We need a rigid spacer that bolts in where our big automatic tool changer would go, between the wrist of a heavy robot and its tool. Customers who run one tool today want to add the changer later without a new tool plate or new robot paths. So copy the changer's 120.2 ±0.1 mm between faces and its 241.3 ±0.2 mm diameter, because the hose brackets are set out round it. Tools weigh up to 4,900 N (about 500 kg), with 3,290 Nm of static bending and 3,160 Nm of twist. Keep it under 20 kg. It lives indoors in damp air, for years, with only a look now and then. The fitter works under the wrist and sees little, so make it hard to get wrong.

Both faces use a 200 mm bolt circle, with angles from one zero, anticlockwise seen from the robot. Both need two 12.035 to 12.060 mm dowel holes, 19.1 deep, at 45 and 225 degrees. The robot takes M16 screws every 30 degrees from 0, or M12 every 30 from 15 except at the dowels. It centres on 124.950 to 124.976 mm, 4.8 high. Some flanges have another centring diameter, or use two dowels and no centring, and I don't want a whole new spacer for those. The tool side needs a 125 H7 recess, 5 deep, though some tools have an 8 mm high boss. It also needs six M16 threads, 33 deep, every 60 degrees from 30, and ten M12 threads, 25.4 deep, at the M12 places. Customers bring their own screws and dowels for both faces.

We'll sell about 150 a year in lots of 25, as a mid-priced accessory. We're a turning and milling shop with no grinder, and there's no money for dies or patterns.

---

**What the wrist asks for**

The spacer rides on a moving wrist. The load cases are a hanging tool, bending and twist, and the peaks of an emergency stop must still be worked out. I use the brief's ratings: 4,900 N (about 500 kg), 3,290 Nm of bending and 3,160 Nm of torsion. The faces, stack height and diameter are given. What is left to choose is how to get two sets of screws into one bolt circle.

**1. Split the stack, because both faces share the 200 mm circle**

- *One block.* The robot screws would need access holes from the tool face. At six of the M16 places and all ten M12 places, those holes would bore away the tool's threads.
- *One-piece spool, with the screws fitted from a groove.* Allow 33 mm for the tool threads and 17 mm of metal under the robot screw heads. That leaves 120.2 − 33 − 17 = 70 mm, or 54 mm above a 16 mm M16 head. A hex bit and torque wrench would have to work in there from the side, under a wrist.
- *Two halves.* The fitter bolts a 33.4 mm robot plate to the wrist with open access. An 86.8 mm tool body then covers those screws. I choose this.

The M16 heads sink into 16.4 mm counterbores in the joint face, which leaves 17 mm of plate beneath them. The M12 counterbores are 15.4 mm deep. Neighbouring counterbores keep 3.7 mm between them.

**2. Put the joining screws inside the robot screws**

Outside the 200 mm circle there is no room. Even between two robot counterbores, with no wall left to its M12 thread, a joining screw's own counterbore would reach a radius of 120 mm, and the rim is at 120.65.

I use a 150 mm circle with sixteen places: fifteen M12 screws and one dowel. At 135 Nm each screw gives 135 / (0.2 × 0.012) = 56 kN.

- Bending adds 4 × 3,290 / (15 × 0.15) = 5.8 kN at the worst screw, so the joint stays shut.
- At a friction coefficient of 0.15, the joint slips at 15 × 56 kN × 0.15 × 0.075 m = 9,450 Nm, three times the rated torsion.

The screws enter from the tool face, and their 2 mm washers seat 25 mm deep. An M12 x 85 then reaches 85 − 2 − (86.8 − 25) = 21.2 mm into the plate, and its head lies 11 mm below the tool face.

**3. Aluminium for the tall half, steel for the thin one**

The body has about 2,850 cm³ of metal. That is 8.0 kg in aluminium 7075-T6 and 22.4 kg in steel, which alone breaks the 20 kg limit. A 120 mm cavity, 75 mm deep, keeps the weight down.

The plate is steel C45 and weighs 7.3 kg. Aluminium would save 4.7 kg, but the limit doesn't need it. Steel suits the pressed dowel, the joining threads that are undone whenever the robot screws must be reached, and the short M3 threads in the web.

**4. Make the hidden joint close one way only**

The body's boss is 124.97 mm across and 8 mm high, in a 125 H7 recess 9 mm deep. Its first 6 mm is a 15 degree lead. A 16 mm dowel stands 6 mm out of the plate, so the boss enters first and the fitter can still turn the body on it.

- The dowel can't enter a 12.7 mm screw hole. At a wrong angle the halves stay 6 mm apart.
- The dowel's slot is 16.04 mm wide and 1 mm longer radially. The boss sets the centre and the dowel only the angle. A round hole would fight the boss.
- The straight land is 1.5 mm long after its root radius. Tilted, it needs about 1.5² / (2 × 125) = 0.009 mm of play, and the fit has 0.014 mm at its tightest, at 20 °C. A land of 3 mm would need 0.036 mm and could bind.
- Two M8 threads at the joint face, at 50 and 230 degrees, part the halves if the fit sticks. Screws reach them from the tool face and push on the plate where it has no counterbores.
- A 10 mm wide half-round notch in each rim shows where zero is.

**5. Make the robot centring a piece of its own**

The robot-side boss is a separate steel disc, 4.8 mm thick, with a 63 mm spigot and six M3 screws. For another flange we change this disc, or leave it off where two dowels locate the spacer.

**6. Give a tall tool boss somewhere to go**

The 125 H7 bore is 5 mm deep. Behind it a 125.5 mm relief runs to 9 mm, so an 8 mm boss has 1 mm to spare.

**Making 25 at a time**

- *Robot plate:* sawn bar, turned in two chuckings, then drilled, reamed and tapped from both faces. The joint face and recess are cut in one chucking. Zinc plated, with fits and threads masked.
- *Tool body:* sawn bar with a certified yield of at least 350 MPa, as 7075 this thick is weaker than thin bar. Turned and bored, then reversed for the boss. The joining and jacking holes are seven to eight diameters long and are peck drilled. The jacking threads are tapped from the joint face. Slot and notch are milled with the part located on its reamed dowel holes. Anodised black, fits masked.
- *Boss plate:* rim and spigot turned in one chucking so that they run true, then faced, drilled, tumbled and zinc plated.
- *Bought:* fifteen ISO 4762 M12 x 85 and six M3 x 5 screws, class 12.9, fifteen ISO 7092 washers for M12, 300 HV, and one ISO 8734 dowel, 16 m6 x 30. Two M8 x 100 cap screws for jacking go loose in the box.

**Putting it on the robot**

Each bare fit gets a thin coat of grease as it goes together. The clamped faces are wiped dry, because their friction carries the twist.

1. Press the dowel into the plate until it meets its shoulder. A 10 mm hole behind it lets air out and a drift in.
2. Seat the boss plate and fit its screws with thread adhesive.
3. Bolt the plate to the robot with the customer's screws.
4. Line up the notches and push the body home.
5. Fit the fifteen joining screws with their washers and adhesive, and tighten crosswise in stages to 135 Nm. Each head must then lie 11 mm below the tool face. At 13 mm its washer is missing.
6. Bolt on the tool.

To reach the robot screws again, take off the tool and eleven joining screws. Back off the other four, spread round the circle, by 10 mm. The two M8 screws then push the halves apart, and the four catch the body. Take the M8 screws out before the halves go together again.

**Check against the brief**

- *Stack 120.2 ±0.1 mm:* met at the drawn sizes, 33.4 + 86.8. Each half gets ±0.05 mm.
- *Diameter 241.3 ±0.2 mm:* met at the drawn size, in both halves.
- *Under 20 kg:* met, about 17 kg.
- *Rigid:* not shown. The flex of body and plate at the rated moments has to be worked out. Question to the buyer: how far may the tool face tilt?
- *4,900 N tool:* met. It adds 0.3 kN a joining screw.
- *3,290 Nm bending, 3,160 Nm twist:* met in the inner joint at full preload; the two outer joints depend on the customer's screws. On the tool face the twist needs 3,160 / (6 × 0.15 × 0.1) = 35 kN from each M16, or 21 kN from each of ten M12, so we must set a class and torque for both faces. The joining screws' heads are the weak spot. Straight on the aluminium, an M12 head would bear on a ring from the 12.7 mm hole out to about 17.2 mm, or 106 mm². It would press there at 56,000 / 106 = 530 MPa, above the yield of 7075, and bed in. The hardened washers bear from 13 to 20 mm, or on 181 mm², at 56,000 / 181 = 309 MPa, below the 350 that the bar is bought to. On slicker threads, with a factor of 0.16 for the 0.2, the same torque gives 70 kN and 388 MPa, so the friction with adhesive must be measured, and the torque lowered if it proves that slick. Some preload will still be lost as the faces settle. The rated torsion needs 19 kN of the 56. The loss is to be tested. The washers' 20.5 mm counterbores leave 2 mm of wall to the relief behind the tool's recess. Standard 24 mm washers would leave next to none.
- *Robot face:* met as drawn, with dowel holes of 12.04 mm, 19.1 deep, and a boss of 124.955 mm, 4.8 high. Without a grinder, the 0.026 mm band on the boss is held only by gauging every piece.
- *Other robot flanges:* met by changing or omitting the boss plate.
- *Tool face:* met as drawn, with the same dowel holes, the recess 5 mm deep, M16 threads 33 and M12 threads 25.4, and 9 mm of room for the 8 mm boss.
- *Hard to get wrong:* met inside the spacer except for the washers, missed at its outer faces. A joining screw also goes in without its washer, and only the depth of its head shows it. Captive washers would cure that, but aren't in the model yet. The two outer patterns repeat at half a turn, and the model has only the notch to guide the fitter there. Question to the buyer: can customers mark zero on flange and tool?
- *Existing paths:* height and patterns match. The inner joint can turn about (0.05 + 0.03) / 75 = 1 mrad before tightening. To be tested on a robot.
- *Damp air and years without upkeep:* to be tested. The masked fits are bare metal, with only the grease from assembly to guard them, and reused screws need fresh adhesive.
- *Tight fits:* missed in a warm shop. At the limits the inner boss has only 0.014 mm of play at 20 °C, and its short land needs 0.009 mm when tilted. The aluminium outgrows the steel by 125 × 0.000012 = 0.0015 mm a degree, so by 30 °C no play is left. The boss must be turned smaller. If the halves stick, the jacking threads part them.
- *Shop limits:* met, with no grinding, dies or patterns.
- *Mid price:* not costed.

The emergency stop is still missed: the model that follows is sized for the static ratings alone. Its peaks have to be worked out from the robot's stopping rates and the tool's mass and reach, then set against the joint's preload and slip. Fatigue of the screws and the body from years of daily moves has to be worked out too. I won't release the spacer before that.

design.py (build123d, millimetres) builds the pieces and their assembly, and ends with product, the parts list, where each made piece names the folder of its shop programs. Its other words: bodies: what moves as one, the first standing still; joins: how the copies of a body hold; order: each copy with the way it comes from, and how far; stands: false if it is held, hung or bolted down; mounted: what a wall, door or bench holds; part_of: the larger machine; carries: the load of its use; yearly: how many are made in a year; spec: the ratings, loads, sizes and flows of such a product.

FILE: design.py
"""Two-piece bolted spacer that takes the place of a robotic tool changer."""
import math

from build123d import *


# The stack
OUTER_D = 241.3
PLATE_H = 33.4
BODY_H = 86.8
STACK_H = BODY_H + PLATE_H
RIM_CHAMFER = 1
LEAD_IN = 0.5  # chamfer on the boss plate, and on bores
ROOT_R = 0.5  # at the shoulders of the fits
NOTCH_D = 10
NOTCH_L = 16.5  # in each half
NOTCH_ANGLE = 225

# Robot face and tool face: the tool changer's own patterns, on the ISO 9409-1 bolt circle 200 and centring diameter 125
FLANGE_PCD = 200
RECESS_D, RECESS_TOL = 125, 0.04  # H7, in the tool face and in the plate
BOSS_D = 124.955  # 124.950 to 124.976 with its zinc
DOWEL_ANGLES = [45, 225]
M12_ANGLES = [a for a in range(15, 360, 30) if a not in DOWEL_ANGLES]
M16_ANGLES = range(0, 360, 30)
TOOL_M16_ANGLES = M16_ANGLES[1::2]  # the changer takes its tool on six M16 or ten M12
SLIP_D = 12.04  # the changer's slip fit for an ISO 8734 dowel of 12: 12.035 to 12.060
DOWEL_HOLE_DEPTH = 19.1
TOOL_RECESS_DEPTH = 5
RELIEF_D, RELIEF_RAMP, RELIEF_DEPTH = 125.5, 1, 9  # behind the tool recess: a tool's boss of 8 doesn't bottom
TOOL_M12_DEPTH, TOOL_M16_DEPTH = 25.4, 33

# Holes for ISO 4762 screws
M3, M8, M12, M16 = 3, 8, 12, 16
PITCH = {M3: 0.5, M12: 1.75, M16: 2}
TAP_DRILL = {M3: 2.5, M12: 10.2, M16: 14}
CLEARANCE = {M3: 3.4, M8: 9, M12: 12.7, M16: 17}
CBORE = {M3: 6.5, M12: 19.3, M16: 25.5}
CBORE_DEPTH = {M3: 3.2, M12: 15.4, M16: 16.4}
TAP_ROOM = 3  # pitches drilled past a blind thread
REAM_DRILL, REAM_ROOM = 11.8, 1.5  # the drilled hole under a reamed one
DRILL_POINT = 140

# Joint between the halves
JOIN_PCD = 150
JOIN_PLACES = 16
PIN_ANGLE, *JOIN_ANGLES = [i * 360 / JOIN_PLACES for i in range(JOIN_PLACES)]
KNOCK_OUT_D = 10  # behind the dowel
JOIN_SCREW_L, JOIN_CBORE_D, JOIN_CBORE_DEPTH = 85, 20.5, 25
WASHER_D, WASHER_BORE, WASHER_T = 20, 13, 2  # spreads the screw head's load on the aluminium
JACK_PCD, JACK_ANGLES, JACK_THREAD = 224, [50, 230], 16  # in the body, where the plate has no counterbores
TAPER = math.tan(math.radians(15))  # of the leads on the body's boss and the dowel
BODY_BOSS_D, BODY_BOSS_H = 124.97, 8  # g6, slides into the plate's recess
BODY_BOSS_LEAD = 6  # leaves a land too short to wedge when the body is tilted
PLATE_RECESS_DEPTH = 9
PIN_D, PIN_L, PIN_LEAD, PIN_END_R = 16, 30, 3, 1.3  # too thick to enter a screw hole
PIN_OUT = 6  # the dowel stands this far out of the plate, so the boss enters first
PRESS_D, PRESS_DRILL = 15.98, 15.8  # the dowel is pressed down to the drill's flat floor
SLOT_W, SLOT_TRAVEL, SLOT_DEPTH = 16.04, 1, 9  # radial, in the body: the dowel sets only the angle

# Hollows that save weight
CAVITY_D, CAVITY_R = 120, 1.6
PLATE_POCKET_DEPTH, BODY_CAVITY_DEPTH = 25, 75
CENTRE_D = 51

# Boss plate
BOSS_H = 4.8
BOSS_PCD = 80
BOSS_ANGLES = range(30, 360, 60)
BOSS_SCREW_L = 5
SEAT_D, SEAT_TOL, SEAT_DEPTH = 63, 0.03, 3.5  # H7
SPIGOT_D, SPIGOT_H, SPIGOT_LEAD = 62.97, 3, 0.3  # g6 with its zinc

ON_FACE = (Align.CENTER, Align.CENTER, Align.MIN)
UNDER_FACE = (Align.CENTER, Align.CENTER, Align.MAX)


def ring(pcd, angles, z=0, below=False):
    """Places on a bolt circle at height z; below: on a face that looks down."""
    return [Rot(Z=a) * Pos(pcd / 2, 0, z) * Rot(X=180 if below else 0) for a in angles]


def circles(part, *sizes):
    """The circular edges at each (diameter, height)."""
    return [e for e in part.edges().filter_by(GeomType.CIRCLE) for d, z in sizes
            if abs(2 * e.radius - d) + abs(e.arc_center.Z - z) < 0.001]


def point_length(d):
    return d / 2 / math.tan(math.radians(DRILL_POINT / 2))


def drilled_hole(d, depth):
    Hole(d / 2, depth)
    with Locations((0, 0, -depth)):
        Cone(0, d / 2, point_length(d), align=UNDER_FACE, mode=Mode.SUBTRACT)


def reamed_hole(d, depth):
    drilled_hole(REAM_DRILL, depth + REAM_ROOM)
    Hole(d / 2, depth)


def tapped_hole(size, depth):
    drilled_hole(TAP_DRILL[size], depth + TAP_ROOM * PITCH[size])
    Hole(size / 2, depth)


def make_robot_plate():
    """Steel half; z = 0 is the joint face, and the notch lies on +x."""
    with BuildPart() as plate:
        Cylinder(OUTER_D / 2, PLATE_H, align=ON_FACE)
        Hole(CENTRE_D / 2)
        Hole(CAVITY_D / 2, PLATE_POCKET_DEPTH)
        Hole(RECESS_D / 2, PLATE_RECESS_DEPTH)
        with Locations((0, 0, PLATE_H)):
            Hole(SEAT_D / 2, SEAT_DEPTH)
        seat_floor = PLATE_H - SEAT_DEPTH
        chamfer(circles(plate, (OUTER_D, 0), (OUTER_D, PLATE_H)), RIM_CHAMFER)
        chamfer(circles(plate, (RECESS_D, 0), (CAVITY_D, PLATE_RECESS_DEPTH), (CENTRE_D, PLATE_POCKET_DEPTH),
                        (CENTRE_D, seat_floor), (SEAT_D, PLATE_H)), LEAD_IN)
        fillet(circles(plate, (RECESS_D, PLATE_RECESS_DEPTH), (SEAT_D, seat_floor)), ROOT_R)
        fillet(circles(plate, (CAVITY_D, PLATE_POCKET_DEPTH)), CAVITY_R)
        # To the robot: screw heads sink into the joint face
        for size, angles in (M16, M16_ANGLES), (M12, M12_ANGLES):
            with Locations(ring(FLANGE_PCD, angles, below=True)):
                CounterBoreHole(CLEARANCE[size] / 2, CBORE[size] / 2, CBORE_DEPTH[size])
        with Locations(ring(FLANGE_PCD, DOWEL_ANGLES, PLATE_H)):
            reamed_hole(SLIP_D, DOWEL_HOLE_DEPTH)
        # To the body: threaded holes, and the dowel's seat
        with Locations(ring(JOIN_PCD, JOIN_ANGLES)):
            Hole(M12 / 2)
        with Locations(ring(JOIN_PCD, [PIN_ANGLE], below=True)):
            Hole(KNOCK_OUT_D / 2)
            Hole(PRESS_DRILL / 2, PIN_L - PIN_OUT)
            Hole(PRESS_D / 2, PIN_L - PIN_OUT - REAM_ROOM)
        # To the boss plate: threads through the web
        with Locations(ring(BOSS_PCD, BOSS_ANGLES)):
            Hole(M3 / 2)
        # Alignment notch
        with Locations((OUTER_D / 2, 0, 0)):
            Hole(NOTCH_D / 2, NOTCH_L)
    return plate.part


def make_tool_body():
    """Aluminium half; z = 0 is the tool face, and the notch lies on +x."""
    top = BODY_H + BODY_BOSS_H
    with BuildPart() as body:
        Cylinder(OUTER_D / 2, BODY_H, align=ON_FACE)
        with Locations((0, 0, BODY_H)):
            Cylinder(BODY_BOSS_D / 2, BODY_BOSS_H - BODY_BOSS_LEAD, align=ON_FACE)
        with Locations((0, 0, top)):
            Cone(BODY_BOSS_D / 2, BODY_BOSS_D / 2 - BODY_BOSS_LEAD * TAPER, BODY_BOSS_LEAD, align=UNDER_FACE)
        Hole(CENTRE_D / 2)
        Hole(CAVITY_D / 2, BODY_CAVITY_DEPTH)
        Hole(RECESS_D / 2, TOOL_RECESS_DEPTH)
        with Locations((0, 0, TOOL_RECESS_DEPTH + RELIEF_RAMP)):
            Cone(RECESS_D / 2, RELIEF_D / 2, RELIEF_RAMP, align=UNDER_FACE, mode=Mode.SUBTRACT)
            Cylinder(RELIEF_D / 2, RELIEF_DEPTH - TOOL_RECESS_DEPTH - RELIEF_RAMP, align=ON_FACE, mode=Mode.SUBTRACT)
        chamfer(circles(body, (OUTER_D, 0), (OUTER_D, BODY_H)), RIM_CHAMFER)
        chamfer(circles(body, (RECESS_D, 0), (CAVITY_D, RELIEF_DEPTH), (CENTRE_D, BODY_CAVITY_DEPTH),
                        (CENTRE_D, top)), LEAD_IN)
        fillet(circles(body, (RELIEF_D, RELIEF_DEPTH), (BODY_BOSS_D, BODY_H)), ROOT_R)
        fillet(circles(body, (CAVITY_D, BODY_CAVITY_DEPTH)), CAVITY_R)
        # To the robot plate
        with Locations(ring(JOIN_PCD, JOIN_ANGLES, below=True)):
            CounterBoreHole(CLEARANCE[M12] / 2, JOIN_CBORE_D / 2, JOIN_CBORE_DEPTH)
        with BuildSketch(*ring(JOIN_PCD, [PIN_ANGLE], BODY_H)):
            SlotCenterToCenter(SLOT_TRAVEL, SLOT_W)
        extrude(amount=-SLOT_DEPTH, mode=Mode.SUBTRACT)
        # Jacking threads at the joint face, reached through clear holes from the tool face
        with Locations(ring(JACK_PCD, JACK_ANGLES)):
            Hole(M8 / 2)
            Hole(CLEARANCE[M8] / 2, BODY_H - JACK_THREAD)
        # To the tool
        with Locations(ring(FLANGE_PCD, TOOL_M16_ANGLES, below=True)):
            tapped_hole(M16, TOOL_M16_DEPTH)
        with Locations(ring(FLANGE_PCD, M12_ANGLES, below=True)):
            tapped_hole(M12, TOOL_M12_DEPTH)
        with Locations(ring(FLANGE_PCD, DOWEL_ANGLES, below=True)):
            reamed_hole(SLIP_D, DOWEL_HOLE_DEPTH)
        # Alignment notch
        with Locations((OUTER_D / 2, 0, BODY_H)):
            Hole(NOTCH_D / 2, NOTCH_L)
    return body.part


def make_boss_plate():
    """Centres the spacer in the robot flange; z = 0 lies on the robot plate."""
    with BuildPart() as boss:
        Cylinder(BOSS_D / 2, BOSS_H, align=ON_FACE)
        Cylinder(SPIGOT_D / 2, SPIGOT_H, align=UNDER_FACE)
        chamfer(circles(boss, (BOSS_D, 0), (BOSS_D, BOSS_H)), LEAD_IN)
        chamfer(circles(boss, (SPIGOT_D, -SPIGOT_H)), SPIGOT_LEAD)
        fillet(circles(boss, (SPIGOT_D, 0)), ROOT_R)
        with Locations(ring(BOSS_PCD, BOSS_ANGLES, BOSS_H)):
            CounterBoreHole(CLEARANCE[M3] / 2, CBORE[M3] / 2, CBORE_DEPTH[M3])
    return boss.part


def cap_screw(d, length, head_d, key):
    """ISO 4762; z = 0 is the underside of the head."""
    with BuildPart() as screw:
        Cylinder(head_d / 2, d, align=ON_FACE)
        Cylinder(d / 2, length, align=UNDER_FACE)
        chamfer(circles(screw, (head_d, d), (d, -length)), d / 12)
        with BuildSketch(Plane.XY.offset(d)):
            RegularPolygon(key / 2, 6, major_radius=False)
        extrude(amount=-d / 2, mode=Mode.SUBTRACT)
    return screw.part


def make_joining_screw():
    return cap_screw(M12, JOIN_SCREW_L, head_d=18, key=10)


def make_boss_screw():
    return cap_screw(M3, BOSS_SCREW_L, head_d=5.5, key=2.5)


def make_washer():
    """ISO 7092; z = 0 lies on the counterbore's floor."""
    with BuildPart() as washer:
        Cylinder(WASHER_D / 2, WASHER_T, align=ON_FACE)
        Hole(WASHER_BORE / 2)
    return washer.part


def make_dowel():
    """ISO 8734; z = 0 is the end with the lead of 15 degrees, which is pressed in."""
    with BuildPart() as pin:
        Cone(PIN_D / 2 - PIN_LEAD * TAPER, PIN_D / 2, PIN_LEAD, align=ON_FACE)
        with Locations((0, 0, PIN_LEAD)):
            Cylinder(PIN_D / 2, PIN_L - PIN_LEAD, align=ON_FACE)
        fillet(circles(pin, (PIN_D, PIN_L)), PIN_END_R)
    return pin.part


if __name__ == "__main__":
    pose = Rot(Z=NOTCH_ANGLE)
    joining_screw, boss_screw, washer = make_joining_screw(), make_boss_screw(), make_washer()
    washer_seats = ring(JOIN_PCD, JOIN_ANGLES, JOIN_CBORE_DEPTH, below=True)
    joining_seats = ring(JOIN_PCD, JOIN_ANGLES, JOIN_CBORE_DEPTH - WASHER_T, below=True)
    boss_seats = ring(BOSS_PCD, BOSS_ANGLES, STACK_H + BOSS_H - CBORE_DEPTH[M3])
    [dowel_seat] = ring(JOIN_PCD, [PIN_ANGLE], BODY_H - PIN_OUT + PIN_L, below=True)
    assembly = Compound(children=[
        pose * Pos(Z=BODY_H) * make_robot_plate(),  # Robot plate-1
        pose * make_tool_body(),  # Tool body-1
        pose * Pos(Z=STACK_H) * make_boss_plate(),  # Boss plate-1
        pose * dowel_seat * make_dowel(),  # Dowel-1
        *[pose * seat * joining_screw for seat in joining_seats],  # Joining screw
        *[pose * seat * washer for seat in washer_seats],  # Washer
        *[pose * seat * boss_screw for seat in boss_seats],  # Boss screw
    ])

# Ratings: payload in N, static moments in N mm
PAYLOAD, BENDING, TORSION = 4900, 3290e3, 3160e3
UP, DOWN = [0, 0, 1], [0, 0, -1]
JOINING_SCREWS = [f"Joining screw-{i + 1}" for i in range(len(JOIN_ANGLES))]
WASHERS = [f"Washer-{i + 1}" for i in range(len(JOIN_ANGLES))]
BOSS_SCREWS = [f"Boss screw-{i + 1}" for i in range(len(BOSS_ANGLES))]

product = {
    "name": "Two-piece bolted spacer for a robotic tool changer",
    "yearly": 150,
    "part_of": "industrial robot",
    "pieces": {
        "Robot plate": {"folder": "robot_plate", "material": "steel C45", "finish": "zinc steel"},
        "Tool body": {"folder": "tool_body", "material": "aluminium 7075-T6", "finish": "#4c4c4b anodised aluminium"},
        "Boss plate": {"folder": "boss_plate", "material": "steel C45", "finish": "zinc steel"},
        "Dowel": {"bought": f"hardened dowel pin {PIN_D} m6 x {PIN_L}, steel, ISO 8734", "material": "hardened steel, 60 HRC",
                  "finish": "ground steel", "grams": 47},
        "Joining screw": {"bought": f"ISO4762 M{M12}x{JOIN_SCREW_L}", "material": "steel, class 12.9", "finish": "#14566b paint"},
        "Washer": {"bought": f"small plain washer for M{M12}, 300 HV, steel, ISO 7092", "material": "hardened steel, 300 HV",
                   "finish": "zinc steel", "grams": 3},
        "Boss screw": {"bought": f"ISO4762 M{M3}x{BOSS_SCREW_L}", "material": "steel, class 12.9", "finish": "#14566b paint"},
    },
    "bodies": {"spacer": ["Robot plate-1"]},
    "joins": [["Dowel-1", "Robot plate-1", "press"],
              *[[screw, "Robot plate-1", "glue"] for screw in JOINING_SCREWS + BOSS_SCREWS]],
    "order": [
        {"put": ["Robot plate-1"]},
        {"put": ["Dowel-1"], "from": DOWN, "travel": PIN_L},
        {"put": ["Boss plate-1"], "from": UP, "travel": 20},
        {"put": BOSS_SCREWS, "from": UP, "travel": 20},
        # Here the fitter bolts the plate to the robot with his own screws, which the body then covers
        {"put": ["Tool body-1"], "from": DOWN, "travel": PIN_L},
        {"put": WASHERS, "from": DOWN, "travel": STACK_H},  # in the fitter's hand they ride up on the screws
        {"put": JOINING_SCREWS, "from": DOWN, "travel": STACK_H},
    ],
    "stands": False,
    "mounted": ["Robot plate-1"],
    "carries": [{"on": ["Tool body-1"], "newtons": PAYLOAD}],
    "spec": {
        "size": [OUTER_D, OUTER_D, STACK_H + BOSS_H],
        "grams": 17000,
        "mates": [["Robot plate-1", f"PCD {FLANGE_PCD}"], ["Tool body-1", f"PCD {FLANGE_PCD}"],
                  ["Tool body-1", "M16"], ["Tool body-1", "M12"]],
        "loads": [  # the payload on the levers that give the rated moments
            {"on": "Tool body-1", "newtons": PAYLOAD, "way": [1, 0, 0], "at": [0, 0, STACK_H - BENDING / PAYLOAD]},
            {"on": "Tool body-1", "newtons": PAYLOAD, "way": [1, 0, 0], "at": [0, TORSION / PAYLOAD, 0]},
        ],
    },
}
